We run mine-clearance teams in the field and need a tracked mine detection robot, so that nobody walks on ground that has not been searched. Our partner workshop will build it: a sheet-metal and machining shop.

1. Search a lane at least 2 m wide. All ground in the robot's path must be searched at least 200 mm ahead of anything that rolls on it.
2. Hold the search head 60 mm or less above level ground while searching, and raise it to at least 600 mm for driving over obstacles. It must stay level at every height.
3. Leave 0.5 kg of capacity at the search head for a second sensor.
4. Climb 30° slopes and 200 mm steps, and drive at 0.6 m/s or more on the level.
5. Fit our vans with the head attached and ready to drive: at most 2.5 m long, 650 mm wide and 750 mm high.
6. Weigh no more than 70 kg, because four people lift it in.
7. Run on 24 V, like our other field gear, for two hours of searching per charge.
8. Be sealed to IP65 and work from 0 to 45 °C in full sun.
9. Be driven by radio, with a picture for the operator by day and night.
10. Stop all motion, and hold position on a slope, when the radio link is lost or someone at the robot presses a stop.
11. Show a find on the robot itself, visible from all sides.
12. Let a damaged search head come off in the field with hand tools.
13. We need 20 a year. The workshop can make no moulds or dies for this job, and two fitters do all the assembly.

---

**What the ground and the van ask for**

I size the drives for 80 kg, because I doubt that 70 kg can be reached. The weight is then 790 N. A 30° slope takes 395 N, plus about 68 N of rolling drag at a coefficient of 0.1, so 463 N in all. A 200 mm step needs a front that can climb and a hull that can be lifted. The van limits the width to 650 mm, yet the lane is 2 m wide, so the head has to travel sideways.

**Six short belts instead of two long ones**

Two fixed tracks 1.4 m long would cross the ground well but turn badly. At a friction of 0.8, turning on the spot takes 0.8 × 790 N × 1.42 m / 4 = 225 Nm. I use two short main tracks and four tapered flipper tracks. With the flipper tips just off the ground, contact runs only between the root wheels, 790 mm apart, and the same turn takes 125 Nm.

Each side has a 250 W motor with a 40:1 gearhead, giving 25 Nm rated and 50 Nm peak. At the belt's pitch radius of 95.5 mm, both sides together pull 524 N rated, against 463 N on the slope. At 75 rpm the robot does 0.75 m/s. A spot turn on hard ground exceeds the rated torque (about 105 Nm at a mean lever of 0.2 m) but stays within the peak.

Roller chains in the hull link each main track to its two flipper root wheels, so three belts run in step from one motor. A 06B chain on a 24.4 mm sprocket radius pulls about 2 kN at peak. The inner end of the driven shaft therefore runs in a self-aligning bearing on the motor bracket.

**Flippers that can lift the robot**

Standing on level flippers takes 395 N × 0.317 m = 125 Nm at each end. One 100 W motor per pair, through 36:1 and a 32:1 worm, is rated at 130 Nm and 15°/s. That is 34 W at the shaft, or roughly 77 W at the motor after worm and gearhead losses. One motor per flipper would add about 2.1 kg of motor, worm and wheel at each end.

At 60° down the flippers raise the hull by about 238 mm. A blow on a tip could break the worm set, so a wet clutch in the worm wheel slips at 150 Nm: 14 faces × 0.1 × 4.4 kN × 24.4 mm. The gearbox stands on a foot 172 mm from the axis, which then carries 870 N. An 8 mm beam under the foot leads that force into the hull's walls.

**A boom that sweeps and keeps the head level**

A cross rail would have to be about 1.6 m wide and cannot go in the van. A slewing boom folds to straight ahead. With a single beam the head would tilt through the whole lift range, and a driven wrist would hang another motor at the end of the boom. I use a parallelogram of four lattice links, 870 mm from shoulder to wrist. The links run 295 mm behind the shoulder too, where detector electronics and beacon partly balance the head and stay upright.

- **Lift.** Head, wrist and spare sensor are about 2.4 kg, so they need 20 Nm. With the links added and the tail taken off, it is about 25 Nm. The lift is rated at 80 Nm, which covers a 3 g bump. On the 82 mm lever that is 976 N on a self-locking Tr12x3 screw. At 7°/s the output is 10 W, and a 40 W motor covers the screw's poor efficiency.
- **Slew.** Across a 30° slope the boom's weight takes about 15 Nm, and reaching 57°/s in 0.3 s takes about 14 Nm more. The drive is rated at 35 Nm. It uses the flippers' worm size and case with a 10:1 gearhead. A sealed 190 mm slewing ring takes the tilting moment.

**A search head without metal**

Ahead of the aluminium stem only the windings and their leads are metal. The coil body is routed ABS, the hollow arm is sintered PA12, and the hinge screw is nylon. At 20 a year without moulds, routing and sintering suit these shapes.

**Plates, bar and acetal**

The hull's shell is 3 mm 5052 sheet, laser cut, bent and welded along every outside seam. The walls of turret and slew housing are 6061 plates screwed together at their edges, most of them pocketed to save weight. The bosses of each flipper axis are bored in line after welding, since welding moves them.

Wheels are turned and milled from acetal. Aluminium in the same shape would weigh 1.9 times as much. Acetal grows away from steel bearings in the sun. From 20 to 60 °C a 28 mm seat loses 0.11 mm of grip, so it is made 0.15 mm tight. The 42 mm seats of the tension rollers lose 0.165 mm and are made 0.22 mm tight. Whether creep uses up the 0.04 and 0.055 mm that remain has to be tested on hot wheels and rollers.

The spokes of the track wheels are 15 mm thick. In a hard skid turn with two wheels carrying everything, 11 mm would reach an estimated 43 MPa, above acetal's fatigue limit of about 28 MPa. At 15 mm it is 43 × (11 / 15)² = 23 MPa. That limit is for room temperature and falls with heat, so 15 mm isn't shown to last at 60 °C.

A main belt may arrive up to 4 mm too long. Its tension roller rides in a slot on an eccentric axle, which together take up 12.4 mm.

**Power, stopping and leads**

A 25.6 V, 30 Ah lithium iron phosphate pack lies low in the hull. One contactor feeds all six motors. The stop button or a lost radio link opens it, and six spring brakes close. Only the operator's reset closes it again.

Three cables, 7, 6 and 3 mm thick, rise through the hollow slew spindle, inside a standpipe of 22 mm bore. Each makes a loose turn around the slew axis, which opens and closes over ±80°. Bought parts include motors, belts, chains, worm sets, slewing ring, battery, drivers, lamp, camera and beacon.

**Building and reaching it**

The flipper gearboxes are built on the bench and swung in through the lid openings, and the cross shafts are then passed through them. Shaft cartridges, drive motors and chains follow. Wheels and rollers are laid inside each belt before the set slides onto its hubs. Next come the battery, then the deck with the turret built on it, and last boom, tail and head. Leads from deck and turret plug in under the two lids. To remove the head, the fitter slackens two M5 screws and undoes one coupling.

**Check against the brief**

1. Lane: met, about 2.8 m at ±80°, if the controller keeps the advance per double sweep below the winding's 342 mm. The coil's rear edge stays about 240 mm ahead of the belts across the flippers' width.
2. Head height: met, about 50 mm at the sweeping angle of −16° and about 720 mm at +30°. The links keep it level.
3. Spare 0.5 kg: met, about 25 Nm against 80 Nm.
4. Speed: met, 0.75 m/s. Slope: the pull is sufficient; grip and stability are to be tested. Step: not shown, since the flipper clutch slips under an uneven load; to be tested with the resized drive.
5. Size: met, about 2,250 × 566 × 673 mm over bolt ends and beacon, boom level.
6. Mass: missed. Hull 52.7, flippers 15.8, turret 5.1, boom 3.3, tail 2.0 and head 1.9 kg make about 80.8 kg. Four people would carry 20 kg each instead of 17.5, so at least 10.8 kg must come out before release, plus whatever stronger flipper drives, the second beacon and any thicker spokes add. Where it can come from has still to be worked out.
7. 24 V: met. Two hours: to be tested; 768 Wh allows an average of 384 W.
8. IP65 and heat: to be tested.
9. Radio, camera and lamp: fitted; range to be tested.
10. Stop and hold: missed while it stands on unevenly loaded flippers, whose clutch can slip. Otherwise provided by contactor and brakes; to be tested on the slope.
11. Find signal: met while searching, when the beacon on the tail is the robot's highest point. Missed with the boom raised: the links partly hide it from the front, so a second beacon must be added there.
12. Head removal: met, with a 4 mm hex key for the two screws and the coupling undone by hand.
13. Production: no piece made for the robot needs a mould or die, but the bought track belts are moulded, and their maker must confirm that he has moulds for these sizes; whether two fitters can assemble 20 a year is to be tested.

Three changes I require before release are not in the model yet: it still has the undersized flipper drive, the full mass of about 80.8 kg and a single beacon.

Weak spots I accept, except where I name a change:
- Standing on the flippers leaves only 4% of rated torque, and less if the load is uneven. With 60% of the weight at one end, 0.6 × 790 N × 0.317 m = 150 Nm, the clutch slips and the hull can sink onto someone's hand. Before release, the whole flipper drive, with cross shaft, foot and beam, must be resized for the worst load on the level, on a 30° slope and on a 200 mm step, which may add weight. The worm case clears the hull floor by only 3 mm, so the room for a larger wheel must be checked first.
- The 23 MPa in the wheel spokes is an estimate to be tested. A broken wheel may no longer hold the robot on a slope, so before release the stress must be worked out against acetal's fatigue limit at 60 °C, and the spokes thickened if they exceed it.
- While sweeping, the wrist passes less than 20 mm from the tips of the flippers as drawn, 3.5° down, and closer to level ones. The controller works out that gap from the encoders and stops the motion before it closes.
- Above 17° of lift the slew is held straight, because the tail would meet the slew motor.
- The hull floor rides only 54 mm above the ground.
- The battery is reached only by lifting the deck.

design.py (build123d, millimetres) builds the pieces and their assembly, and ends with product, the parts list, where each made piece names the folder of its shop programs. Its other words: bodies: what moves as one, the first standing still; joins: how the copies of a body hold; joints: a tree, each at 0 in the pose drawn; stops: copies that meet at the end of a range; loops: pins that close a linkage; couples: gears, screws, belts and cables; cables: drawn only; order: each copy with the way it comes from, and how far; show: about six seconds of the product at work; along: threaded on before the wire is fixed; yearly: how many are made in a year; spec: the ratings, loads, sizes and flows of such a product; drives: what moves each axis; tools: tool points with their payload; tolerances: datums, sizes and fits that matter, by piece. Part 1 of 6:

FILE: design.py
"""Six-track mine detection robot. It faces -y; +x is its left side."""

import math
from functools import cache

from build123d import *


# ---------------------------------------------------------------- standards
PITCH = {3: 0.5, 4: 0.7, 5: 0.8, 6: 1, 8: 1.25, 12: 1.5, 16: 1.5}  # M12 and M16 are gland threads to EN 60423
CLEAR = {3: 3.4, 4: 4.5, 5: 5.5, 6: 6.6, 8: 9}  # ISO 273 medium
BEARINGS = {"6204": (20, 47, 14), "6005": (25, 47, 12), "6906": (30, 47, 9), "7003": (17, 35, 10), "6902": (15, 28, 7), "6806": (30, 42, 7), "7000": (10, 26, 8), "608": (8, 22, 7)}
KEY_W, KEY_L, WHEEL_KEY_L = 6, 20, 28  # DIN 6885
KEY_FLOOR, KEYWAY_TO = {20: 6.5, 35: 15}, {14: 9.3, 20: 12.8, 35: 21.2}  # from the axis, by shaft diameter
SLIP, TIGHT = 0.04, 0.012  # play of a close fit, taken off the shaft; grip of a bearing ring (k5, N7)
RUBBER_GRIP = 1.2  # on the diameter, of a seal's lip and of a grommet
SHEET = 3  # hull sheet
WASHER_T, SEALING_T, COVER_WASHER_T = 1.6, 2, 1  # ISO 7089 M6 and M8; bonded sealing washers M6 and M4
LOCATOR_D, LOCATOR_L = 4, 12  # dowels to ISO 2338 that locate plates, cases and races
DIAMOND_SHANK_D, DIAMOND_D, DIAMOND_LAND, DIAMOND_W = 5, 3.9, 0.8, 2.8  # a diamond pin takes up 0.25 either way in the distance of two holes

# ---------------------------------------------------------------- belts and wheels
AXLE_Z = 108
COG_PITCH, COG_R, COG_GAP = 25, 4.5, 11  # two rows of cogs inside each belt
WHEEL_COGS, TIP_COGS, MAIN_BELT_COGS, FLIPPER_BELT_COGS = 24, 15, 51, 45
CORD, CARCASS = 4.5, 8
CLEAT_H, CLEAT_FOOT, CLEAT_TOP = 9, 23, 19
MAIN_CLEATS, FLIPPER_CLEATS = 32, 28
MAIN_BELT_W, FLIPPER_BELT_W = 80, 70
WHEEL_R = WHEEL_COGS * COG_PITCH / math.tau - CORD
TIP_R = TIP_COGS * COG_PITCH / math.tau - CORD
WHEEL_W, RIB_W, GROOVE_R, RIM, WEB = 50, 10, 5.2, 7, 5
SPOKE_T, SPOKE_ROOT, SPOKE_TIP = 15, 16, 4  # the track wheels' spokes take the side load of a skid turn
WHEEL_WINDOW_RS, WHEEL_CORNER_R = (36, 80), 10.5
TOOTH_WALL, TOOTH_HOLLOW = 3.5, 12  # each tooth is hollowed from behind, that deep from both faces
WHEEL_BORE, WHEEL_HUB_D, WHEEL_HUB_L = 35, 48, 30
WHEEL_FLANGE_D, WHEEL_FLANGE_T, WHEEL_PCD, WHEEL_PLAY = 71, 5, 62, 0.1  # the plastic wheel is bolted to a keyed metal hub
WHEEL_HOLES, WHEEL_LEAD_IN = 6, 0.8
TIP_HUB_D, TIP_HOLES, TIP_HOLE_D, TIP_HOLE_R = 40, 5, 22, 34
TIP_GRIP = 0.15  # of an acetal seat on its bearing, which it still holds at 60 deg C

# ---------------------------------------------------------------- chains, 06B-1 to ISO 606
CHAIN_PITCH, CHAIN_ROLLER, CHAIN_INNER, CHAIN_OUTER, CHAIN_PLATE = 9.525, 6.35, 5.72, 11, 8.2
CHAIN_PIN_D, CHAIN_PIN_L, CHAIN_CLIP = 3.28, 13.5, 3.3  # the connecting link stands out that much further, on one side
SPROCKET_TEETH, SPROCKET_D, SPROCKET_W, SPROCKET_HUB_D, SPROCKET_L, SPROCKET_PLANE = 16, 52.4, 5.3, 39, 25, 9
SPROCKET_R = CHAIN_PITCH / 2 / math.sin(math.pi / SPROCKET_TEETH)
SET_SCREW_AT, ROOT_HEX, HEX_PLAY = 19, 27, 0.2  # the thin hollow shaft takes its torque by a hexagon, whose play the set screw takes up
TRANSFER_SPAN, MOTOR_SPAN = 24 * CHAIN_PITCH - 2.2, 8 * CHAIN_PITCH - 0.15  # a shoe takes up the one chain; the motor slides to take up the other
CHAIN_DIP, CHAIN_SHOE_R, CHAIN_SHOE_L, CHAIN_SHOE_W, CHAIN_SHOE_H, CHAIN_SHOE_SOCKET = 180 / SPROCKET_TEETH, 60, 32, 28, 14, 9
SHOE_CHANNEL, SHOE_FLARE, SHOE_CHEEK_H, SHOE_RIB = 22, (6, 2), 5, (5.2, 0.9)  # flare: long, deep; rib: wide, high
SHOE_BRACKET_Z, SHOE_BRACKET_T, SHOE_BRACKET_R, MOTOR_TRAVEL = 151, 6, 11, 3

MAIN_Y = (MAIN_BELT_COGS - WHEEL_COGS) * COG_PITCH / 4
ROOT_Y = MAIN_Y + TRANSFER_SPAN
MOTOR_Y = MAIN_Y - MOTOR_SPAN

# ---------------------------------------------------------------- hull
FLOOR_Z = 54
BEND_R = 4
TUB_X, TUB_Y = 176, 205
DECK_Z, DECK_T, DECK_LIP = 219, 3, 2
RIM_T, RIM_W = 5, 20
GASKET_T, GASKET_GAP, GASKET_STOP_D = 3, 2, 8
TUB_TOP = DECK_Z - DECK_T - GASKET_GAP - RIM_T
DECK_SCREWS = [(s * (TUB_X - 11), (TUB_Y - 11) * k / 3) for s in (-1, 1) for k in range(-3, 4)] + [(110 * k, s * (TUB_Y - 11)) for s in (-1, 1) for k in (-1, 0, 1)]
BOX_X, NOSE_Y, NOSE_Z, KNEE_Y = 126, 500, 78, 455
NECK_X, NECK_Y, NECK_TOP = 104, 243, 201
BEAM_W, BEAM_T = 25, 8  # leads the flippers' torque into the walls of the neck
LID_X, LID_Y, LID_Z, LID_L, LID_T, LID_SLOPE = 135, 510, 228, 285, 1.5, 2.5
LID_OPENING = (212, 235, 147.5)  # wide, long, middle from the nose edge
LID_SCREWS = [(s * 115, 22 + 50.2 * k) for s in (-1, 1) for k in range(6)] + [(46 * k, y) for y in (22, 273) for k in (-1.5, -0.5, 0.5, 1.5)]
UNDER_LID = LID_T + GASKET_GAP + RIM_T
SHELF_X, SHELF_Y, SHELF_Z, SHELF_SEAT = 52, (-480, -359), 150, 6  # under the front lid
SHELF_UNITS = {  # place, size, screws
    "Fuse": ((66, -447), (26, 64, 24), [(0, -26), (0, 26)]),
    "Branch fuses": ((93, -447), (24, 64, 24), [(0, -26), (0, 26)]),
    "Isolator socket": ((72, -369), (37, 48, 16), [(-9.5, -8), (9.5, -8)]),
}
PLUG_IN, PLUG_AT_SOCKET, ROUND_PLUG_L = 15, 5, 43  # of the isolator's plug; of the M12 plugs at tail and boom
DOOR_X, DOOR_TOP, DOOR_R = NECK_X - 2 * SHEET, NECK_TOP - 2, 10  # in each bulkhead
TRIM_T, TRIM_LEG, DOOR_TRIM_Z = 1.2, 2.5, 145  # rubber on the edges that cables pass
MAIN_LEAD_D, MAIN_LEAD_OFF, MAIN_LEAD_Z, MAIN_LEAD_CLIPS = 6, 14, 174, (112, -222)  # clips at this x on the bulkhead and this y in the neck hold it off the walls

# ---------------------------------------------------------------- shaft cartridges
HOUSING_X, HOUSING_D, HOUSING_WAIST, FLANGE_D, FLANGE_T, FLANGE_PCD = 97, 54, 42, 80, 10, 68
HOUSING_HOLE, HOUSING_RELIEF = 54.4, (47, 18, 74)  # diameter, from, to
PIVOT_FLANGE_D, PIVOT_PCD, PIVOT_HEAD_SEAT, FLANGE_FLATS = 83, 70, (9.5, 5.5), 62
BOSS_COLLAR, BOSS_SPIGOT = (86, 2), (80, 6)  # diameter and length; the bosses of one flipper axis are faced and bored in line after welding
PIVOT_FLANGE_X = BOX_X + BOSS_COLLAR[1]
SEAL = (35, 47, 7)  # DIN 3760
COLLAR_D, COLLAR_L = 40, 4
CLIP_GROOVE, CLIP_T, CLIP_D = 33, 1.5, 42  # DIN 471, shaft 35
SHAFT_TIP = 3.4
END_BUSH, END_BUSH_PLAY, END_SEAL_W, END_GRIP = (20, 26, 12), 0.13, 4, 0.03  # a short polymer bush carries the cross shaft, and lets it tilt by 0.8 degrees
END_SEAT_L = END_BUSH[2] + END_SEAL_W

# ---------------------------------------------------------------- main track
MAIN_PLATE_R, PLATE_T, LIGHT_PLATE_T = 91, 3, 2.5
DOUBLER_R = 52  # of the inner plate, which stiffens the tub's wall
MAIN_X, MAIN_OUTER_X = 228, 270
MAIN_SPACERS = [(a * 70, b * 40) for a in (-1, 1) for b in (-1, 1)]
SPACER_D, SPACER_TAP = 12, 16
TAB_W, TAB_R, TAB_FOOT, TAB_SLOT = 44, 11, 75, (70, 104)  # a roller is raised in the tab's slot to tension the belt
TENSION_THROW = 8  # its axle is eccentric to the bolt: down for a new belt, turned up for a long or stretched one. Slot and eccentric take up 12.4 mm of belt
TENSION_ROLLER_D, TENSION_ROLLER_L, TENSION_LAND, TENSION_COG_GAP, TENSION_ROLLER_BORE = 52, 74, 10.5, 3, 31
TENSION_GRIP = 0.22  # of the acetal roller on its bearings, which it still holds at 60 deg C
TENSION_FOOT, TENSION_SHOULDER, TENSION_NECK, TENSION_BORE = (36, 3), (33, 2), (12, 2), 8.5  # of its axle
TENSION_HOLLOW_D, TENSION_HOLLOW_AT = 14, 6  # a bore opposite the bolt lightens the axle
TENSION_RIM_D, TENSION_PIN_HOLES, TENSION_PIN_D, TENSION_PIN_PCD = 46, 8, 4, 39  # a pin in the cap's rim, which stands out beside the tab, turns the eccentric
RUNNER_T = 10  # the slide rail runs between the rows of cogs
RAIL_L, RAIL_GAP, SLEEVE_D, SLEEVE_WALL, BRIDGE_X = 220, 1, 16, 1.5, 183
MAIN_FLANGE_X = TUB_X + PLATE_T
MAIN_NOSE_X = MAIN_FLANGE_X + FLANGE_T + 8
MAIN_WHEEL_X = MAIN_X - WHEEL_W / 2
IDLER_SHAFT_X = HOUSING_X - SPROCKET_L - 1
JOURNAL_X = IDLER_SHAFT_X - SPROCKET_L
FLANGE_BEARING, FLANGE_BEARING_BOLTS, FLANGE_BEARING_T = (15, 42, 18.5), 53, 6.5  # KFL002: bore, wide, deep
MAIN_SHAFT_END = MAIN_WHEEL_X + WHEEL_HUB_L + CLIP_T + 0.1 + SHAFT_TIP
STUB_D = 26
SHAFT_MOUTH, SHAFT_CORE = (25, 36), (20, 80)  # diameter and length of the two bores that lighten a track shaft
SHAFT_BODY_D, SHAFT_STEP_D = 24.5, 30  # between its bearings, and behind the outer one

# ---------------------------------------------------------------- flippers
FLIPPER_L, DROOP = 316.7, 3.5
ROOT_PLATE_R, TIP_PLATE_R = 88, 57
INNER_X, FLIPPER_GAP = 142.5, 74
OUTER_X = INNER_X + LIGHT_PLATE_T + FLIPPER_GAP
FLIPPER_X = OUTER_X - FLIPPER_GAP / 2
TAPER = math.asin((WHEEL_R - TIP_R) / FLIPPER_L)
FLIPPER_SPACERS = [(u, s * w) for u, w in ((87, 50), (250, 40.5)) for s in (-1, 1)]
ROLLER_D, ROLLER_BORE = 30, 12.2
ROLLERS = [(u, (WHEEL_R - ROLLER_D / 2 - u * math.sin(TAPER)) / math.cos(TAPER)) for u in (146, 192)]
TENSION_SLOT = (-5, 14)
PIVOT_NOSE_X = 150
PIVOT_BUSH_D, PIVOT_BUSH_FLANGE = 60, 70
ROOT_WHEEL_X = FLIPPER_X - WHEEL_W / 2
HOLLOW_X = HOUSING_X - SPROCKET_L - 1
HOLLOW_END = ROOT_WHEEL_X + WHEEL_HUB_L + CLIP_T + 0.1 + SHAFT_TIP
HOLLOW_BORE, HOLLOW_MOUTH = 22, (25, 74)
CROSS_D, CROSS_KEY_L, SQUARE, SQUARE_L, SQUARE_PLAY = 20, 40, 15, 26, 0.1
HUB_D, HUB_L, HUB_FLANGE_D, HUB_FLANGE_T = 38, 25, 60, 5
HUB_DOWELS = [(-24.5, 0), (24.5, 0)]  # they clock the square to the plate for welding

# ---------------------------------------------------------------- worm sets: both flipper pairs and the slew
WORM_MODULE, WORM_TEETH, WORM_PITCH_D, WORM_L, WORM_FLANK, WORM_BACKLASH = 2.5, 32, 26, 38, 20, 0.2
WORM_WHEEL_D, WORM_WHEEL_W, WORM_WHEEL_BORE, WORM_WEB, WORM_RECESS_D = 87, 20, 40, 10, 64
WORM_LEAD, WORM_WHEEL_R = math.pi * WORM_MODULE, WORM_TEETH * WORM_MODULE / 2
WORM_CENTRES = WORM_WHEEL_R + WORM_PITCH_D / 2
WORM_NECK_D, WORM_SPAN = 19.5, 70
WORM_SOCKET_D, WORM_SOCKET_L, WORM_KEY_W, WORM_KEY_TO, WORM_KEY_L = 10, 20, 3, 6.4, 18
CASE_W, CASE_R, CASE_TOP, CASE_ROOM_R, CASE_POCKET, CASE_LUG_R = 58, 48, 82, 45, (48, 78), 5.5
CASE_RELIEF_AT, CASE_RELIEF, CASE_RELIEF_DEEP = (36, 55.5), (18, 33), 7
CASE_LUGS, CASE_DOWELS = [(-30, -42), (30, -42)], [(-42, 77), (42, 77)]
CASE_SCREWS = CASE_LUGS + [(s * x, y) for s in (-1, 1) for x, y in ((42, 27), (31, 77))]
GEARHEAD_D, GEARHEAD_PILOT, GEARHEAD_PILOT_L, GEARHEAD_SQUARE, PILOT_RELIEF = 56, 35, 3, 17, (25, 1)
WORM_CAP_T, WORM_SHIM_T, STANDPIPE_D, STANDPIPE_L = 5, 0.5, 25, 45
CHEEK_T, CHEEK_BUSH_D, CHEEK_BUSH_FLANGE, CHEEK_END, CLUTCH_JOURNAL_D = 4, 34, (42, 2), -182, 30
CARRIER_D, CARRIER_FLANGE, OUTPUT_SEAL = 40, (44, 4.5), (CLUTCH_JOURNAL_D, 37, 4)
CLUTCH_CORE_D, CLUTCH_D, CLUTCH_RECESS_D, CLUTCH_WEB, CLUTCH_RING_T = 35, 59, 60, 4, 4
CLUTCH_PAIRS, INNER_DISC_T, OUTER_DISC_T, OUTER_DISC_BORE = 3, 1, 1.6, 37  # on each side of the web: 14 faces at radius 24.4, so 150 Nm takes 4.4 kN and 2.7 MPa at a friction of 0.1
CLUTCH_SPLINES, SPLINE_W, SPLINE_DEEP, CLUTCH_LUG_D, SPLINE_PLAY = 6, 5, 2, 5, 0.2
DISC_SPRING, DISC_SPRING_FREE, DISC_SPRING_FITTED, CLUTCH_NUT = (35.5, 58, 2), 3.6, 2.5, (52, 8)  # the spring gives 4.5 kN; the nut is a KM7
FOOT_L, FOOT_H, FOOT_TAPS, FOOT_SHIM_T = 20, 27, 16, 3
FOOT_Z = FLOOR_Z + SHEET + BEAM_T + FOOT_SHIM_T
FOOT_AT = (CHEEK_END + FOOT_L / 2, FOOT_Z - AXLE_Z + FOOT_H - 8)
BOARD_L, BOARD_W, BOARD_T, BOARD_INSET, BOARD_AT, STANDOFF_L = 100, 80, 1.6, 4, (-100, 41), 8
BOARD_HOLES = [(a * (BOARD_L / 2 - BOARD_INSET), b * (BOARD_W / 2 - BOARD_INSET)) for a in (-1, 1) for b in (-1, 1)]
CONTROL_PLUGS = {"supply": (36, 33), "stop": (24, 33), "coil": (14, 33), "lamp": (4, 33), "camera": (-7, 33), "detector": (-21, 33), "CAN": (-35, 33), "radio": (-38, 23)}
ENCODER_D, ENCODER_W, READER_AT, READER_SCREWS = 44, 8, 29.5, 9

# ---------------------------------------------------------------- drive motors, battery and tray
DRIVE_D, DRIVE_L, DRIVE_PILOT, DRIVE_PCD, DRIVE_SHAFT_D = 62, 200, 40, 52, 14
BRACKET_T, BRACKET_W, BRACKET_TAPS, FORK_PRONG, TRAY_Z = 10, 70, 25, 17, 146
DRIVE_FACE_X, CRADLE_X = JOURNAL_X - BRACKET_T, -125
MAIN_SHAFT_X = DRIVE_FACE_X - FLANGE_BEARING[2]
BATTERY = (300, 106, 134)
PAD_T, PAD_GAP = 5, 3.5
BUFFER_W, BUFFER_H, BUFFER_T, BUFFER_PAD_T, BUFFER_GAP = 40, 60, 2, 3, 2  # a padded stop on each wall holds the battery across the hull
TRAY_T, TRAY_X, TRAY_Y, TRAY_HAT_Y = 1.5, 150, 143, 54
TRAY_WINDOWS, TRAY_WINDOW_L = (-98, 0, 98), 76
BATTERY_TOP = FLOOR_Z + SHEET + PAD_GAP + BATTERY[2]
TRAY_UNITS = {  # places, size, screws
    "Chassis driver": ([(36, -100), (-36, 100)], (125, 70, 26), [(a * 55, b * 27) for a in (-1, 1) for b in (-1, 1)]),
    "Contactor": ([(84, 100)], (44, 60, 46), [(0, -22), (0, 22)]),
    "Pack fuses": ([(121, -88)], (32, 50, 22), [(-12, -18), (12, 18)]),
}

# ---------------------------------------------------------------- slew housing
SLEW_Y = 25
BASE_X, BASE_Y, BASE_T = 135, 125, 3
SLEW_X, SLEW_HALF, SLEW_TOP, TOP_T, WALL_T = 122, 102, 292, 6, 8
POCKET, POCKET_R = 6, 8.5  # lightens the walls from inside
WALL_Z = DECK_Z + BASE_T
WALL_H = SLEW_TOP - TOP_T - WALL_Z
END_TAPS, SIDE_TAPS, PLUG_AT = 100, 88, (-74, 11)
WALL_SCREWS = [(a * END_TAPS, b * (SLEW_HALF - WALL_T / 2)) for a in (-1, 1) for b in (-1, 1)] + [(a * (SLEW_X - WALL_T / 2), b * SIDE_TAPS) for a in (-1, 1) for b in (-1, 1)]
SLEW_WORM_Z = SLEW_TOP - TOP_T - CASE_W / 2
RING_D, RING_TRACK, RING_BORE, RING_H, RING_STEP, RING_OUTER_PCD, RING_INNER_PCD = 190, 150, 110, 17, 3, 172, 128
SPINDLE_D, SPINDLE_FLANGE_L, SPINDLE_BORE, SPINDLE_PCD, SPIGOT_L = 62, 12, 28, 51, 6
SLEW_MOTOR_D, SLEW_MOTOR_OFFSET, SLEW_LEAD_D, STRAP_Y = 70, 13, 6, 245  # a tie holds its lead on the motor
STOP_R, STOP_D, STOP_L, SLEW_STOP = 45, 16, 12, 85
STOP_ANGLE = SLEW_STOP + 2 * math.degrees(math.asin(STOP_D / 2 / STOP_R))

# ---------------------------------------------------------------- turret
TURRET_Z = SLEW_TOP + RING_H
TURRET_X, TURRET_HALF, TURRET_H, TURRET_FLOOR_T, FRONT_T, REAR_T = 115, 93, 151, 8, 4, 4
TURRET_FRONT, TURRET_REAR = FRONT_T - TURRET_HALF, TURRET_HALF - REAR_T
TURRET_INNER = TURRET_X - WALL_T
FLOOR_TAPS, FLOOR_SIDE_TAPS = 21, (-60, 20, 64)
FRONT_ROWS, REAR_ROWS, LIP = (6, 71, 137), (6, 52), 1.2
STEP_Y, STEP_H, COVER_T = (7, 22), 62, 1  # the roof slants down to clear the detector tube and the bend of its leads
COVER_SCREWS = (-76, -36)
FLOOR_POCKET_AT, FLOOR_POCKET, FLOOR_POCKET_DEEP = (72, 68), (44, 30), 5
SHOULDER_Y, LOWER_Z, LINK_SPACING = 10, 435, 42
UPPER_Z = LOWER_Z + LINK_SPACING
LIFT_BELT_L, PULLEY_TEETH, PULLEY_PITCH = 385, 16, 5  # HTD 5M
SCREW_X, SCREW_Z, HOLDER_PCD = (LIFT_BELT_L - PULLEY_TEETH * PULLEY_PITCH) / 4, 353, 30
LEVER_ARM = LOWER_Z - SCREW_Z
HOLDER_D, HOLDER_L, HOLDER_FLOAT = 40, 14, 2  # the front bearing of the screw slides in its holder
CROSS_WALL_Y, CROSS_T, CROSS_WALL_ROWS = 55, 10, (21, 51)
LIFT_MOTOR_D, LIFT_PILOT, LIFT_PCD, LIFT_SHAFT_D = 32, 19, 26, 6
PULLEY_R, PULLEY_W, LIFT_BELT_W, PULLEY_Y, FLAT = 12.2, 20.5, 9, 66, 0.5
LEAD_D, LEAD_PITCH, NUT_W, NUT_L, TRUNNION_D = 12, 3, 40, 25, 10
THRUST_BLOCK, THRUST_NOSE_D, THRUST_L, THRUST_BORE, THRUST_TAPS = (40, 32, 19), 28, 32.2, 20, (15, 11)  # the nut ends its travel on this nose, and on the screw's holder
THRUST_SEAT_L, LOCK_NUT_D, LOCK_NUT_L, LIFT_MOTOR_TRAVEL = 2 * BEARINGS["7000"][2], 18, 8, 2
LEVER_W, LEVER_LEG, LEVER_HUB_R, LEVER_L, LEVER_TIP_W, LEVER_SCREWS = 53, 6, 19, 100, 22, 12
SHAFT_D, SHAFT_WAIST_D, SHAFT_END_L, SHAFT_TAP, DOWEL_D, DOWEL_R = 28, 18, 24, 18, 5, 9.5
POST_T, POST_R, POST_FOOT, POST_SCREWS, POST_SCREW_Z = 6, 14, (-24, 68), (-12, 21, 54), 332
POST_X, POST_Z, POST_FOOT_H = 129, 323, 18
POST_DOWELS, POST_DOWEL_D = (1, 41), 6

# ---------------------------------------------------------------- boom
BOOM_L, TAIL_L = 870, 295
PIN_D, BUSH_D, BUSH_L, BUSH_FLANGE_D, BUSH_FLANGE_T, END_PLAY = 12, 14, 7, 20, 1, 0.15
LINK_TIP_X, LINK_T, LINK_BEND_R = 69, 6, 30
LINK_X = POST_X - BUSH_FLANGE_T - END_PLAY - LINK_T
LINK_KINKS = (22, 842)
LINK_INNER, LINK_END, LINK_PEAK, LINK_NOSE = 17, 18, 57, 17
LINK_SKEW = math.atan((LINK_X - LINK_TIP_X) / (LINK_KINKS[1] - LINK_KINKS[0]))
CHORD, STRUT = 7, 6
FRONT_NODES = (32, 80, 135, 190, 240, 290, 345, 400, 450, 500, 545, 585, 625, 665, 702, 740, 772, 805, 834)
TAIL_NODES = (-10, -75, -125, -170, -212, -246, -278)
BRACES, BRACE_W = (290, 585), 14
COUPLING_D, COUPLING_GRIP_L, COUPLING_TAIL_L, CLIP_WALL = 14.5, 22, 9, 2  # the leads of the search head are coupled in a clip on the short brace
LEAD_X, LEADS_TIE, LEADS_SLOPE = 2.8, (15, -303, 625), 10
SLEEVE_L = BUSH_L + 2 * END_PLAY
LIFT_RANGE = [-17, 30]  # it sweeps at -16, 50 mm above the soil. Above 17 the controller, which reads both axes absolutely, holds the slew at 0, where the tail clears its motor
# From the same encoders it works out the gaps between boom or search head and the front flippers, and between tail, detector tube or supply loop and the rear ones,
#   and stops lift, slew and flippers before one closes. The rear flippers rise above 60 only with the slew at 0

# ---------------------------------------------------------------- tail, beacon and detector tube
TAIL_Y = SHOULDER_Y + TAIL_L
TAIL_X = LINK_X - BUSH_FLANGE_T - END_PLAY
TAIL_FRONT, TAIL_DEPTH, TAIL_Z, TAIL_H, TAIL_CHEEK_T, TAIL_WALL_T = 292, 78, 409, 104, 10, 1.5
TAIL_MID = TAIL_FRONT + TAIL_DEPTH / 2
TAIL_ROWS, TAIL_LID_TAPS = (9, 90), 20
TAIL_ARCH, TAIL_ARCH_R = (190, 70), 10  # clears the slew motor and the supply cable with the boom raised
TAIL_TOP = TAIL_Z + TAIL_H + SHEET
TUBE_X, TUBE_Z, TUBE_D, TUBE_WALL, TUBE_Y, TUBE_L = 22, 550, 56, 2, 160, 350
TUBE_MOUTH, TUBE_RAMP = (53.2, 9), 15  # the O-ring passes the screw holes untouched, and is then squeezed by a ramp
SADDLE_W, SADDLE_H, SADDLE_TAPS, SADDLE_AT, SADDLE_SLIT, TUBE_COLLAR_D = 86, 68, 35, 28, 2, 66
BEACON_PLATE_D, BEACON_PLATE_T, BEACON_PCD = 110, 4, 96
CAP_L, CAP_SPIGOT, CAP_BORE, CAP_SCREW_AT, SLED_T, SLED_W, SLED_IN = 25, 22, 42, 6, 3, 51.4, 4
O_RING_AT, CAP_NECK = 7, (34, 10)  # the bore narrows so that the screws end blind
SLED_L = TUBE_L - 2 * (CAP_SPIGOT - SLED_IN) - 0.4
CARD_L, CARD_W = 290, 40  # its sockets lie at the tube's mouths
DETECTOR_PLUGS = {"supply": (136, -5), "beacon": (136, 7), "transmit": (-135, -6), "receive": (-138, 6)}
CARD_HOLES = [(a * (CARD_L / 2 - BOARD_INSET), b * (CARD_W / 2 - BOARD_INSET)) for a in (-1, 0, 1) for b in (-1, 1)]

# ---------------------------------------------------------------- wrist and search head
WRIST_Y, WRIST_TILT = SHOULDER_Y - BOOM_L, 5
WRIST_X = LINK_TIP_X - BUSH_FLANGE_T - END_PLAY
WRIST_T, WRIST_TOP, WRIST_BOTTOM, WRIST_POST, WRIST_WEB, WRIST_WINDOW = 20, 37, -52, 12, 16, (-36, 29)
STEM_Z, STEM_D = -57, 20
STEM_BORE, STEM_WIDE_BORE, STEM_WIDE_L, GROMMET_SEAT, GROMMET_LIP = 12, 22, 80, (14, 10), (18, 2)
CLAMP_L, CLAMP_R, CLAMP_LUG, CLAMP_LUG_H, CLAMP_SLIT, CLAMP_WEB, CLAMP_TOP = 60, 17, 34, 18, 2, 12, 30
CLAMP_SCREWS, CLAMP_SCREW_X, CLAMP_TAPS = (14, 47), 25, (-25, 18)
STEM_COLLAR_D, STEM_L, STEM_SPIGOT_D, STEM_SPIGOT_L = 48, 151, 28, 30
STEM_GROOVE_AT, STEM_GROOVE_W, STEM_GROOVE_DEEP = 134, 4, 1.5
EXTENSION_W, EXTENSION_H, EXTENSION_WALL, EXTENSION_NECK_D, EXTENSION_NECK_L, EXTENSION_KNEE = 34, 42, 3, 52, 14, 222
HINGE_AT, HINGE_R, FORK_GAP, LEAD_OUT = (-283, -29), 15, 15, 44
COIL_TILT, HORN, HORN_R = 15, 18, 2  # the rim meets the extension one way, the lug's horn the back of the fork the other
FORK_BACK = (HORN - HORN_R) * math.sqrt(2) * math.sin(math.radians(45 + COIL_TILT + WRIST_TILT)) + HORN_R
COIL_R, COIL_W, COIL_H, COIL_BAR_W, COIL_DROP = 181, 20, 20, 22, 24
COIL_GROOVE, COIL_COVER = (10, 17), (15, 2)  # wide, deep
LUG_T, LUG_R, LUG_FOOT, LUG_TENON = 12, 13, 56, (40, 14)
GUARD_D, GUARD_Z, TIES, TIE_ANGLE, COIL_LEAD_Z = 8, 6.5, 6, 7, 13.5
LEAD_DROP, LEAD_BOW = 36, 105  # the leads bow out behind the coil, and pay out as it tilts

# ---------------------------------------------------------------- deck fittings
LAMP_AT, LAMP_Z, LAMP_PIVOT_Z, LAMP_LUG_W = (-102, -172), 284, 238, 34
CAMERA_AT, CAMERA_Z, CAMERA_W = (-14, -172), 275, 84
STIRRUP_T, STIRRUP_W = 2, 22
STOP_BUTTON_AT, ISOLATOR_AT, CHARGE_AT = (63, -135), (110, -135), (112, -172)
ANTENNA_AT, VENT_AT, DECK_GLANDS = (-120, 170), (-80, 170), [(-73, -116), (112, 170)]
CLINCH_D = 8.75  # seat of a self-clinching nut M6

X, Y, Z = Vector(1, 0, 0), Vector(0, 1, 0), Vector(0, 0, 1)
ABOVE, BELOW = (Align.CENTER, Align.CENTER, Align.MIN), (Align.CENTER, Align.CENTER, Align.MAX)


# ================================================================ sketches and features
def facing(x, y, z, way, x_dir=None):
    """A place whose z axis points that way: out of a hole, or to a screw's head."""
    return Plane((x, y, z), x_dir=x_dir, z_dir=way).location


def polar(d, count, start=0):
    return [(d / 2 * math.cos(a), d / 2 * math.sin(a)) for a in (math.radians(start + 360 * k / count) for k in range(count))]


def drilled(places, d, depth):
    with Locations(*places):
        Cylinder(d / 2, depth, align=BELOW, mode=Mode.SUBTRACT)


def tapped(places, d, depth):
    """Blind threads, drilled three pitches deeper."""
    drilled(places, d, depth)
    drilled(places, round(d - PITCH[d], 1), depth + 3 * PITCH[d])


def countersunk(places, d, depth):
    """Seats for ISO 10642 heads."""
    drilled(places, CLEAR[d], depth)
    with Locations(*places):
        Cone(d / 2, 1.12 * d, 0.62 * d, align=BELOW, mode=Mode.SUBTRACT)


def holes(spots, d):
    with Locations(*spots):
        Circle(d / 2, mode=Mode.SUBTRACT)


def window(spots, w, h, r):
    with Locations(*spots):
        RectangleRounded(w, h, r, mode=Mode.SUBTRACT)


def outline(corners, plane=Plane.XY):
    """A face through corners (u, v) or (u, v, radius)."""
    area = sum(a[0] * b[1] - a[1] * b[0] for a, b in zip(corners, corners[1:] + corners[:1]))
    with BuildSketch(plane) as face:
        Polygon(*[c[:2] for c in corners[:: 1 if area > 0 else -1]], align=None)
        for corner in corners:
            if corner[2:] and corner[2]:
                fillet(face.vertices().sort_by_distance(corner[:2])[0], corner[2])
    return face.sketch


def fold_sides(line, t, r):
    """Both faces of bent sheet that lies left of the line, with their corner radii."""
    ways = [(Vector(*b) - Vector(*a)).normalized() for a, b in zip(line, line[1:])]
    near, far = [], []
    for point, a, b in zip(line, ways[:1] + ways, ways + ways[-1:]):
        turn, across = a.cross(b).Z, Z.cross(a + b) * (t / (1 + a.dot(b)))
        radii = (0, 0) if abs(turn) < 1e-9 else (r + t, r) if turn > 0 else (r, r + t)
        near.append((*point, radii[0]))
        far.append((point[0] + across.X, point[1] + across.Y, radii[1]))
    return near, far


def folded(line, t, r, plane):
    near, far = fold_sides(line, t, r)
    return outline(near + far[::-1], plane)


def stepped(outer, inner=(), start=0, edge=0.5):
    """Half section of a turned piece from (diameter, length) steps, with lead-in chamfers except at narrow grooves."""
    def side(steps):
        points, z = [], start
        for d, length in steps:
            points += [Vector(d / 2, z), Vector(d / 2, z + length)]
            z += length
        return points

    sharp, corners = side(outer) + side(inner or [(0, sum(length for _, length in outer))])[::-1], []
    for k, p in enumerate(sharp):
        a, b = sharp[k - 1] - p, sharp[(k + 1) % len(sharp)] - p
        beside = (sharp[k - 2] - sharp[k - 1]) if abs(a.Y) < 1e-9 else (sharp[(k + 2) % len(sharp)] - sharp[(k + 1) % len(sharp)])
        if p.X > 0 and a.cross(b).Z < 0 and min(a.length, b.length) >= 2 * edge and beside.length > 2.7:
            corners += [p + a.normalized() * edge, p + b.normalized() * edge]
        else:
            corners.append(p)
    return outline([(p.X, p.Y) for p in corners], Plane.XZ)


def two_round(r0, r1, span, plane=Plane.XY):
    """The face round two circles, one at the origin and one span along x."""
    s = (r0 - r1) / span
    c = math.sqrt(1 - s * s)
    with BuildSketch(plane) as face:
        with BuildLine():
            ThreePointArc((r0 * s, r0 * c), (-r0, 0), (r0 * s, -r0 * c))
            Line((r0 * s, -r0 * c), (span + r1 * s, -r1 * c))
            ThreePointArc((span + r1 * s, -r1 * c), (span + r1, 0), (span + r1 * s, r1 * c))
            Line((span + r1 * s, r1 * c), (r0 * s, r0 * c))
        make_face()
    return face.sketch


def round_loop(r0, r1, span, count, start=0):
    """Evenly spaced places (x, y, outward angle) on a belt's line round two wheels, from the far side of the first."""
    taper = math.asin((r0 - r1) / span)
    run, first, second = span * math.cos(taper), r0 * (math.pi / 2 + taper), r1 * (math.pi / 2 - taper)
    half, places = first + run + second, []
    for k in range(count):
        s = (start + 2 * half * k / count) % (2 * half)
        s, side = (s, -1) if s <= half else (2 * half - s, 1)
        if s <= first + run:
            a, on = math.pi - min(s, first) / r0, max(s - first, 0)
            x, y = r0 * math.cos(a) + on * math.cos(taper), r0 * math.sin(a) - on * math.sin(taper)
        else:
            a = (half - s) / r1
            x, y = span + r1 * math.cos(a), r1 * math.sin(a)
        places.append((x, side * y, side * math.degrees(a)))
    return places


def pocket(place, w, h, deep=POCKET, r=POCKET_R):
    with BuildSketch(Plane(place)) as floor:
        RectangleRounded(w, h, r)
    extrude(floor.sketch, -deep, mode=Mode.SUBTRACT)


def key_seat(z, floor, length=KEY_L, width=KEY_W):
    """A seat for a round-ended key on the +x side of a shaft, whose floor lies that far from the axis."""
    with BuildSketch(Plane.YZ.offset(floor)) as seat:
        with Locations((0, z)):
            SlotOverall(length, width, rotation=90)
    extrude(seat.sketch, 12, mode=Mode.SUBTRACT)


def keyway(to, z0, z1, width=KEY_W):
    with Locations((0, 0, z0)):
        Box(to, width, z1 - z0, align=(Align.MIN, Align.CENTER, Align.MIN), mode=Mode.SUBTRACT)


# ================================================================ hull
FLANGE_SCREWS, PIVOT_SCREWS = polar(FLANGE_PCD, 4, 45), polar(PIVOT_PCD, 4, 45)
BRACKET_FEET = [(s * (x + BRACKET_T / 2), s * (MOTOR_Y + k * BRACKET_TAPS)) for s in (1, -1) for x in (DRIVE_FACE_X, CRADLE_X) for k in (-1, 1)]
LID_PLANE = Plane((0, -LID_Y, LID_Z), x_dir=X, z_dir=Z.rotate(Axis.X, -LID_SLOPE))
BOX_LINE = [(-NOSE_Y, LID_Z), (-NOSE_Y, NOSE_Z), (-KNEE_Y, FLOOR_Z), (-TUB_Y, FLOOR_Z)]
BOX_ORIGIN = Vector(0, -TUB_Y, FLOOR_Z)
BOX_SECTION = Plane((0, TUB_Y, -FLOOR_Z), x_dir=Y, z_dir=X)
BOX_TOP = Plane(LID_PLANE.origin - BOX_ORIGIN, x_dir=X, z_dir=LID_PLANE.z_dir).offset(-UNDER_LID)


def make_hull_tub():
    high, axle = TUB_TOP - FLOOR_Z, AXLE_Z - FLOOR_Z
    with BuildPart() as tub:
        extrude(folded([(-TUB_X, high), (-TUB_X, 0), (TUB_X, 0), (TUB_X, high)], SHEET, BEND_R, Plane.XZ), TUB_Y, both=True)
        with BuildSketch(Plane.YZ):
            with Locations((-MAIN_Y, axle), (MAIN_Y, axle)):
                Circle(HOUSING_HOLE / 2)
                with Locations(*FLANGE_SCREWS):
                    Circle(CLEAR[5] / 2)
            with Locations(*[(y, axle + z) for y, z in MAIN_SPACERS]):
                Circle(CLEAR[8] / 2)
        extrude(amount=TUB_X, both=True, mode=Mode.SUBTRACT)
        with BuildSketch():  # the drive motors slide to tension their chains
            with Locations(*BRACKET_FEET):
                SlotCenterToCenter(MOTOR_TRAVEL, CLEAR[6], rotation=90)
        extrude(amount=SHEET, mode=Mode.SUBTRACT)
    return tub.part


def make_bulkhead():
    x, high = TUB_X - SHEET, TUB_TOP - FLOOR_Z - SHEET
    corners = [(x, high), (x, 0, BEND_R), (DOOR_X, 0), (DOOR_X, DOOR_TOP - FLOOR_Z - SHEET, DOOR_R)]
    with BuildPart() as bulkhead:
        extrude(outline(corners + [(-c[0], *c[1:]) for c in corners[::-1]], Plane.XZ), SHEET)
    return bulkhead.part


def deck_frame(lip=0):
    with BuildSketch() as frame:
        RectangleRounded(2 * (TUB_X + lip), 2 * (TUB_Y + lip), 2)
        window([(0, 0)], 2 * (TUB_X - RIM_W), 2 * (TUB_Y - RIM_W), 8)
    return frame.sketch


def make_deck_rim():
    with BuildPart() as rim:
        extrude(deck_frame(), RIM_T)
        drilled([(x, y, RIM_T) for x, y in DECK_SCREWS], 4, RIM_T)
    return rim.part


def make_deck_gasket():
    with BuildPart() as gasket:
        extrude(deck_frame(), GASKET_T)
        drilled([(x, y, GASKET_T) for x, y in DECK_SCREWS], GASKET_STOP_D, GASKET_T)
    return gasket.part


def slew_well(y):
    window([(0, y)], 2 * (SLEW_X - 14), 2 * (SLEW_HALF - 14), 12)
    holes([(a, y + b) for a, b in WALL_SCREWS], CLEAR[4])


def make_deck():
    with BuildPart() as deck:
        with BuildSketch():
            RectangleRounded(2 * (TUB_X + DECK_LIP), 2 * (TUB_Y + DECK_LIP), 4)
            slew_well(SLEW_Y)
            holes(DECK_SCREWS, CLEAR[4])
            holes([LAMP_AT, CAMERA_AT], CLINCH_D)
            holes([STOP_BUTTON_AT], 16.2)  # IEC 60947-5-1, 16 mm
            holes([ISOLATOR_AT], 22.3)  # IEC 60947-5-1, 22 mm
            holes([CHARGE_AT, ANTENNA_AT, VENT_AT], 12.3)
            holes(DECK_GLANDS, 16.3)
        extrude(amount=DECK_T)
    return deck.part


def make_box_floor():
    step = TUB_Y - NECK_Y
    with BuildPart() as floor:
        extrude(folded(BOX_LINE, SHEET, BEND_R, BOX_SECTION), BOX_X, both=True)
        split(bisect_by=BOX_TOP, keep=Keep.BOTTOM)
        for s in (-1, 1):
            extrude(outline([(s * NECK_X, 1), (s * NECK_X, step, BEND_R), (s * (BOX_X + 1), step), (s * (BOX_X + 1), 1)]), SHEET, mode=Mode.SUBTRACT)
        drilled([(s * FOOT_TAPS, TUB_Y - ROOT_Y - FOOT_AT[0], SHEET) for s in (-1, 1)], CLEAR[6], SHEET)
    return floor.part


def make_torque_beam():
    with BuildPart() as beam:
        Box(2 * (NECK_X - SHEET), BEAM_W, BEAM_T, align=ABOVE)
        drilled([(s * FOOT_TAPS, 0, BEAM_T) for s in (-1, 1)], CLEAR[6], BEAM_T)
    return beam.part


def make_box_side_left():
    step, inside = TUB_Y - NECK_Y, fold_sides(BOX_LINE, SHEET, BEND_R)[1]
    with BuildPart() as side:
        extrude(folded([(BOX_X, TUB_Y - NOSE_Y), (BOX_X, step), (NECK_X, step), (NECK_X, 0)], SHEET, BEND_R, Plane.XY), LID_Z)
        extrude(outline(inside + [(-TUB_Y, LID_Z)], BOX_SECTION), BOX_X + 1, mode=Mode.INTERSECT)
        split(bisect_by=BOX_TOP, keep=Keep.BOTTOM)
        drilled([facing(BOX_X, TUB_Y - ROOT_Y, AXLE_Z - FLOOR_Z, X)], BOSS_SPIGOT[0] + 0.3, SHEET)
    return side.part


def make_box_side_right():
    with BuildPart() as side:
        add(mirror(make_box_side_left(), Plane.YZ, mode=Mode.PRIVATE))
    return side.part


def make_pivot_boss():
    """Welded into the box's side; the origin lies on the wall's outer face."""
    length = BOSS_SPIGOT[1] + BOSS_COLLAR[1]
    with BuildPart() as boss:
        revolve(stepped([BOSS_SPIGOT, BOSS_COLLAR], [(HOUSING_D, length)], -BOSS_SPIGOT[1]), Axis.Z)
        drilled([(x, y, BOSS_COLLAR[1]) for x, y in PIVOT_SCREWS], 5, length)
    return boss.part


BUFFER_DEEP = TUB_X - SHEET - BATTERY[0] / 2 - BUFFER_GAP


def make_battery_stop():
    """A channel whose legs are welded to the tub's wall; the origin lies on its back."""
    half = BUFFER_W / 2
    with BuildPart() as stop:
        extrude(folded([(-half, BUFFER_DEEP), (-half, 0), (half, 0), (half, BUFFER_DEEP)], BUFFER_T, BUFFER_T, Plane.XZ), BUFFER_H / 2, both=True)
    return stop.part


CHAIN_X, SHOE_Y = HOUSING_X - SPROCKET_PLANE, (MAIN_Y + ROOT_Y) / 2


def make_shoe_bracket():
    """Welded into the step of the box's side; it carries the screw that sets the chain's shoe. The origin lies on that screw."""
    wall, neck, step, r = BOX_X - SHEET - CHAIN_X, NECK_X - SHEET - CHAIN_X, SHOE_Y - NECK_Y - SHEET, SHOE_BRACKET_R
    with BuildPart() as bracket:
        extrude(outline([(wall, -2 * r), (wall, step, BEND_R), (neck, step, BEND_R + SHEET), (neck, step + r), (-r, r / 2, r), (-r, -r, r - 1)]), SHOE_BRACKET_T / 2, both=True)
        drilled([(0, 0, SHOE_BRACKET_T / 2)], 8, SHOE_BRACKET_T)
    return bracket.part

def make_chain_shoe():
    """It slides on the chain's plates, and its rib runs between them; the cheeks clear pins and connecting link. The origin lies on the sole."""
    half, wide, (flare_l, flare), roof = CHAIN_SHOE_L / 2, SHOE_CHANNEL / 2, SHOE_FLARE, 3
    cheek = [(wide + flare, -half), (wide, flare_l - half), (wide, half - flare_l), (wide + flare, half)]
    with BuildPart() as shoe:
        with BuildSketch(Plane.YZ):
            with Locations((0, (CHAIN_SHOE_H - SHOE_CHEEK_H) / 2)):
                RectangleRounded(CHAIN_SHOE_L, CHAIN_SHOE_H + SHOE_CHEEK_H, 2)
        extrude(amount=CHAIN_SHOE_W / 2, both=True)
        extrude(outline(cheek + [(-x, y) for x, y in cheek[::-1]], Plane.XY.offset(roof)), -roof - SHOE_CHEEK_H, mode=Mode.SUBTRACT)
        for width, proud in ((CHAIN_SHOE_W, 0), SHOE_RIB):
            with BuildSketch(Plane.YZ):
                with Locations((0, CHAIN_SHOE_R)):
                    Circle(CHAIN_SHOE_R + proud)
                Rectangle(CHAIN_SHOE_L, 2 * roof, mode=Mode.INTERSECT)
            extrude(amount=width / 2, both=True)
        drilled([(0, 0, CHAIN_SHOE_H)], 8.3, CHAIN_SHOE_SOCKET)
    return shoe.part


def make_fuse_shelf():
    with BuildPart() as shelf:
        with BuildSketch():
            add(outline([(SHELF_X, SHELF_Y[0], 4), (BOX_X - SHEET, SHELF_Y[0]), (BOX_X - SHEET, SHELF_Y[1]), (SHELF_X, SHELF_Y[1], 4)]))
            holes([(x + a, y + b) for (x, y), _, screws in SHELF_UNITS.values() for a, b in screws], 4)
        extrude(amount=SHEET)
    return shelf.part


def lid_sheet(t, hole, opening):
    with BuildPart() as sheet:
        with BuildSketch():
            with Locations((0, LID_L / 2)):
                RectangleRounded(2 * LID_X, LID_L, 3)
            if opening:
                window([(0, LID_OPENING[2])], *LID_OPENING[:2], 8)
            holes(LID_SCREWS, hole)
        extrude(amount=t)
    return sheet.part


def make_lid():
    return lid_sheet(LID_T, CLEAR[4], False)


def make_lid_gasket():
    return lid_sheet(GASKET_T, GASKET_STOP_D, True)


def make_box_rim():
    slope = math.radians(LID_SLOPE)
    reach = (LID_Y - TUB_Y + (UNDER_LID - RIM_T) * math.sin(slope)) / math.cos(slope)
    corners = [(LID_X, 0, 3), (LID_X, LID_L, 3), (NECK_X, LID_L, 3), (NECK_X, reach)]
    with BuildPart() as rim:
        with BuildSketch():
            add(outline(corners + [(-c[0], *c[1:]) for c in corners[::-1]]))
            window([(0, LID_OPENING[2])], *LID_OPENING[:2], 8)
            holes(LID_SCREWS, 4)
        extrude(amount=RIM_T)
    return rim.part


# ================================================================ shaft cartridges
def housing(flange_x, flange_d, nose_x, bearings, barrel):
    """Two bearing seats and a seat for the lip seal, under a square flange; the origin lies on the flange's seating face."""
    (_, seat, inner), (_, _, outer) = (BEARINGS[size] for size in bearings)
    length, mouth = nose_x - HOUSING_X, outer + 1 + SEAL[2]
    with BuildPart() as body:
        revolve(stepped([*barrel, (flange_d, FLANGE_T), (HOUSING_D, nose_x - flange_x - FLANGE_T)], [(seat - TIGHT, inner), (HOUSING_WAIST, length - inner - mouth), (seat - TIGHT, mouth)], HOUSING_X - flange_x), Axis.Z)
        Box(FLANGE_FLATS, FLANGE_FLATS, 2 * length, mode=Mode.INTERSECT)
    return body.part


MAIN_BEARINGS, PIVOT_BEARINGS = ("6204", "6005"), ("6906", "6906")  # inner, outer


def make_main_housing():
    d, start, end = HOUSING_RELIEF
    blank = housing(MAIN_FLANGE_X, FLANGE_D, MAIN_NOSE_X, MAIN_BEARINGS, [(HOUSING_D, start), (d, end - start), (HOUSING_D, MAIN_FLANGE_X - HOUSING_X - end)])
    with BuildPart() as body:
        add(blank)
        drilled([(x, y, FLANGE_T) for x, y in FLANGE_SCREWS], 5, FLANGE_T)
    return body.part


def make_pivot_housing():
    blank = housing(PIVOT_FLANGE_X, PIVOT_FLANGE_D, PIVOT_NOSE_X, PIVOT_BEARINGS, [(HOUSING_D - SLIP, PIVOT_FLANGE_X - HOUSING_X)])
    with BuildPart() as body:
        add(blank)
        drilled([(x, y, FLANGE_T) for x, y in PIVOT_SCREWS], CLEAR[5], FLANGE_T)
        drilled([(x, y, FLANGE_T) for x, y in PIVOT_SCREWS], *PIVOT_HEAD_SEAT)
    return body.part


def wheel_seat(shoulder_x, wheel_x):
    """Steps from a bearing's shoulder outward: seal land, collar, wheel seat and circlip groove."""
    return [(SEAL[0], wheel_x - COLLAR_L - shoulder_x), (COLLAR_D, COLLAR_L), (WHEEL_BORE - SLIP, WHEEL_HUB_L), (CLIP_GROOVE, CLIP_T + 0.1), (WHEEL_BORE - SLIP, SHAFT_TIP)]


def track_shaft(start, sprockets, journal=()):
    """It steps up from seat to seat, so that each bearing is pressed over its own width only."""
    shoulder, length = MAIN_NOSE_X - SEAL[2] - 1, MAIN_SHAFT_END - start
    _, seat, width = BEARINGS["6902"]
    (small, _, inner), (large, _, outer) = (BEARINGS[size] for size in MAIN_BEARINGS)
    journals = [*journal, (small - SLIP, sprockets * SPROCKET_L + 1), (small + TIGHT, inner + 0.5), (SHAFT_BODY_D, shoulder - HOUSING_X - inner - outer - 0.5), (large + TIGHT, outer), (SHAFT_STEP_D, 1)]
    with BuildPart() as shaft:
        revolve(stepped(journals + wheel_seat(shoulder + 1, MAIN_WHEEL_X), [(0, length - width - SHAFT_MOUTH[1] - SHAFT_CORE[1]), SHAFT_CORE, SHAFT_MOUTH, (seat - TIGHT, width)]), Axis.Z)
        for k in range(sprockets):
            key_seat(HOUSING_X - (k + 0.5) * SPROCKET_L - start, KEY_FLOOR[20])
        key_seat(MAIN_WHEEL_X + WHEEL_HUB_L / 2 - start, KEY_FLOOR[WHEEL_BORE], WHEEL_KEY_L)
    return shaft.part


def make_main_shaft():
    """Its inner end runs in a self-aligning bearing on the motor bracket, which so takes the chain's pull."""
    return track_shaft(MAIN_SHAFT_X, 2, [(FLANGE_BEARING[0] - SLIP / 2, JOURNAL_X - MAIN_SHAFT_X)])


def make_idler_shaft():
    return track_shaft(IDLER_SHAFT_X, 1)


def make_hollow_shaft():
    """Only the outer bearing's seat is tight; the inner bearing slides on, and is bonded."""
    shoulder, length = PIVOT_NOSE_X - SEAL[2] - 1, HOLLOW_END - HOLLOW_X
    bore, _, width = BEARINGS["6906"]
    journals = [(bore - SLIP / 2, shoulder - width - HOLLOW_X), (bore + TIGHT, width)]
    with BuildPart() as shaft:
        revolve(stepped(journals + wheel_seat(shoulder, ROOT_WHEEL_X), [(HOLLOW_BORE, length - HOLLOW_MOUTH[1] - END_SEAT_L), HOLLOW_MOUTH, (END_BUSH[1] - END_GRIP, END_SEAT_L)]), Axis.Z)
        with BuildSketch():
            Circle(bore)
            RegularPolygon((ROOT_HEX - HEX_PLAY) / 2, 6, major_radius=False, rotation=30, mode=Mode.SUBTRACT)
        extrude(amount=HOUSING_X - HOLLOW_X, mode=Mode.SUBTRACT)
        key_seat(ROOT_WHEEL_X + WHEEL_HUB_L / 2 - HOLLOW_X, KEY_FLOOR[WHEEL_BORE], WHEEL_KEY_L)
    return shaft.part


def make_cross_shaft():
    with BuildPart() as shaft:
        revolve(stepped([(CROSS_D - SLIP, 2 * OUTER_X)], start=-OUTER_X), Axis.Z)
        tapped([facing(0, 0, s * OUTER_X, s * Z) for s in (-1, 1)], 8, SPACER_TAP)
        key_seat(0, KEY_FLOOR[CROSS_D], CROSS_KEY_L)
        with BuildSketch(Plane.XY.offset(-OUTER_X), Plane.XY.offset(OUTER_X - SQUARE_L)):
            Circle(CROSS_D)
            Rectangle(SQUARE - SQUARE_PLAY, SQUARE - SQUARE_PLAY, mode=Mode.SUBTRACT)
        extrude(amount=SQUARE_L, mode=Mode.SUBTRACT)
    return shaft.part


# ================================================================ wheels and track frames
def cog_grooves(radius, count):
    """Grooves from both faces; the rib between them runs in the gap of the belt's cogs."""
    for z in (0, (WHEEL_W + RIB_W) / 2):
        with Locations(*[(x, y, z) for x, y in polar(2 * radius, count)]):
            Cylinder(GROOVE_R, (WHEEL_W - RIB_W) / 2, align=ABOVE, mode=Mode.SUBTRACT)


def wheel_section(radius, hub):
    """Rim and web; hub lists the corners between the web's two faces."""
    rim, low, high = radius - RIM, hub[-1][1], hub[0][1]
    return outline([*hub, (rim, low), (rim, 0), (radius, 0), (radius, WHEEL_W), (rim, WHEEL_W), (rim, high)], Plane.XZ)


WEB_FACES = ((WHEEL_W - WEB) / 2, (WHEEL_W + WEB) / 2)
SPOKE_FACES = ((WHEEL_W - SPOKE_T) / 2, (WHEEL_W + SPOKE_T) / 2)
SPOKE_ANGLE = 180 / WHEEL_HOLES
WHEEL_SCREWS = polar(WHEEL_PCD, WHEEL_HOLES, SPOKE_ANGLE)
TOOTH_HOLLOW_AT = WHEEL_R - TOOTH_WALL - WHEEL_CORNER_R
TOOTH_HOLLOWS = polar(2 * TOOTH_HOLLOW_AT, WHEEL_COGS, 180 / WHEEL_COGS)


def make_track_wheel():
    r, rim = (WHEEL_HUB_D + WHEEL_PLAY) / 2, WHEEL_R - RIM
    with BuildPart() as wheel:
        revolve(wheel_section(WHEEL_R, [(r, z) for z in SPOKE_FACES[::-1]]), Axis.Z)
        cog_grooves(WHEEL_R, WHEEL_COGS)
        with BuildSketch() as windows:
            Circle(WHEEL_WINDOW_RS[1])
            Circle(WHEEL_WINDOW_RS[0], mode=Mode.SUBTRACT)
            with PolarLocations(0, WHEEL_HOLES, SPOKE_ANGLE):
                Polygon((r, -SPOKE_ROOT / 2), (rim, -SPOKE_TIP / 2), (rim, SPOKE_TIP / 2), (r, SPOKE_ROOT / 2), align=None, mode=Mode.SUBTRACT)
            fillet(windows.vertices(), WHEEL_CORNER_R)
        extrude(amount=WHEEL_W, mode=Mode.SUBTRACT)
        drilled([facing(x, y, z, way) for x, y in TOOTH_HOLLOWS for z, way in ((0, -Z), (WHEEL_W, Z))], 2 * WHEEL_CORNER_R, TOOTH_HOLLOW)
        drilled([(x, y, WHEEL_W) for x, y in WHEEL_SCREWS], CLEAR[5], WHEEL_W)
    return wheel.part


def make_wheel_hub():
    barrel = SPOKE_FACES[0] - WHEEL_FLANGE_T
    with BuildPart() as hub:
        revolve(stepped([(WHEEL_HUB_D, barrel), (WHEEL_FLANGE_D, WHEEL_FLANGE_T), (WHEEL_HUB_D, WHEEL_HUB_L - SPOKE_FACES[0])], [(WHEEL_BORE, WHEEL_HUB_L)], edge=WHEEL_LEAD_IN), Axis.Z)
        drilled([(x, y, SPOKE_FACES[0]) for x, y in WHEEL_SCREWS], 5, WHEEL_FLANGE_T)
        keyway(KEYWAY_TO[WHEEL_BORE], 0, WHEEL_HUB_L)
    return hub.part


def make_tip_wheel():
    _, d, width = BEARINGS["6902"]
    r, hub = (d - TIP_GRIP) / 2, TIP_HUB_D / 2
    bore = [(r + 0.5, WHEEL_W), (r, WHEEL_W - 0.5), (r, WHEEL_W - width), (r - 2, WHEEL_W - width), (r - 2, width), (r, width), (r, 0.5), (r + 0.5, 0)]
    with BuildPart() as wheel:
        revolve(wheel_section(TIP_R, [(hub, WEB_FACES[1]), (hub, WHEEL_W), *bore, (hub, 0), (hub, WEB_FACES[0])]), Axis.Z)
        cog_grooves(TIP_R, TIP_COGS)
        drilled([(x, y, WHEEL_W) for x, y in polar(2 * TIP_HOLE_R, TIP_HOLES)], TIP_HOLE_D, WHEEL_W)
    return wheel.part


def make_roller():
    end = (ROLLER_D - 2 * COG_R - 0.2, (FLIPPER_GAP - 1 - RIB_W) / 2)
    with BuildPart() as roller:
        revolve(stepped([end, (ROLLER_D, RIB_W), end], [(ROLLER_BORE, FLIPPER_GAP - 1)]), Axis.Z)
    return roller.part


def tapped_bar(steps):
    with BuildPart() as bar:
        revolve(stepped(steps), Axis.Z)
        tapped([facing(0, 0, 0, -Z), Pos(0, 0, sum(length for _, length in steps))], 8, SPACER_TAP)
    return bar.part


def make_main_spacer():
    return tapped_bar([(SPACER_D, MAIN_OUTER_X - MAIN_FLANGE_X)])


def make_flipper_spacer():
    return tapped_bar([(SPACER_D, FLIPPER_GAP)])


def cut_tube(d, wall, length):
    with BuildPart() as tube:
        with BuildSketch():
            Circle(d / 2)
            holes([(0, 0)], d - 2 * wall)
        extrude(amount=length)
    return tube.part


TENSION_Z, TENSION_END_L = WHEEL_R - TENSION_ROLLER_D / 2, TENSION_FOOT[1] + TENSION_SHOULDER[1]
TENSION_BOLT_Z = TENSION_Z + TENSION_THROW
SLEEVE_LENGTHS = {"inner": MAIN_X - RUNNER_T / 2 - MAIN_FLANGE_X, "outer": MAIN_OUTER_X - MAIN_X - RUNNER_T / 2}
LOWER_SPACERS, UPPER_SPACERS = ([p for p in MAIN_SPACERS if p[1] * s > 0] for s in (-1, 1))


def make_tension_axle():
    """An eccentric: one bolt, off its centre, clamps it, with its cap, between the bridge and the outer plate. The bolt's square neck enters its foot."""
    length = TENSION_ROLLER_L + 1.5 * TENSION_END_L
    with BuildPart() as pin:
        revolve(stepped([TENSION_FOOT, TENSION_SHOULDER, (BEARINGS["6806"][0], length - TENSION_END_L)], edge=0.3), Axis.Z)
        with Locations(facing(0, TENSION_THROW, 0, -Z)):
            CounterBoreHole(TENSION_BORE / 2, TENSION_NECK[0] / 2, TENSION_NECK[1])
        drilled([(0, -TENSION_HOLLOW_AT, length)], TENSION_HOLLOW_D, length)
    return pin.part
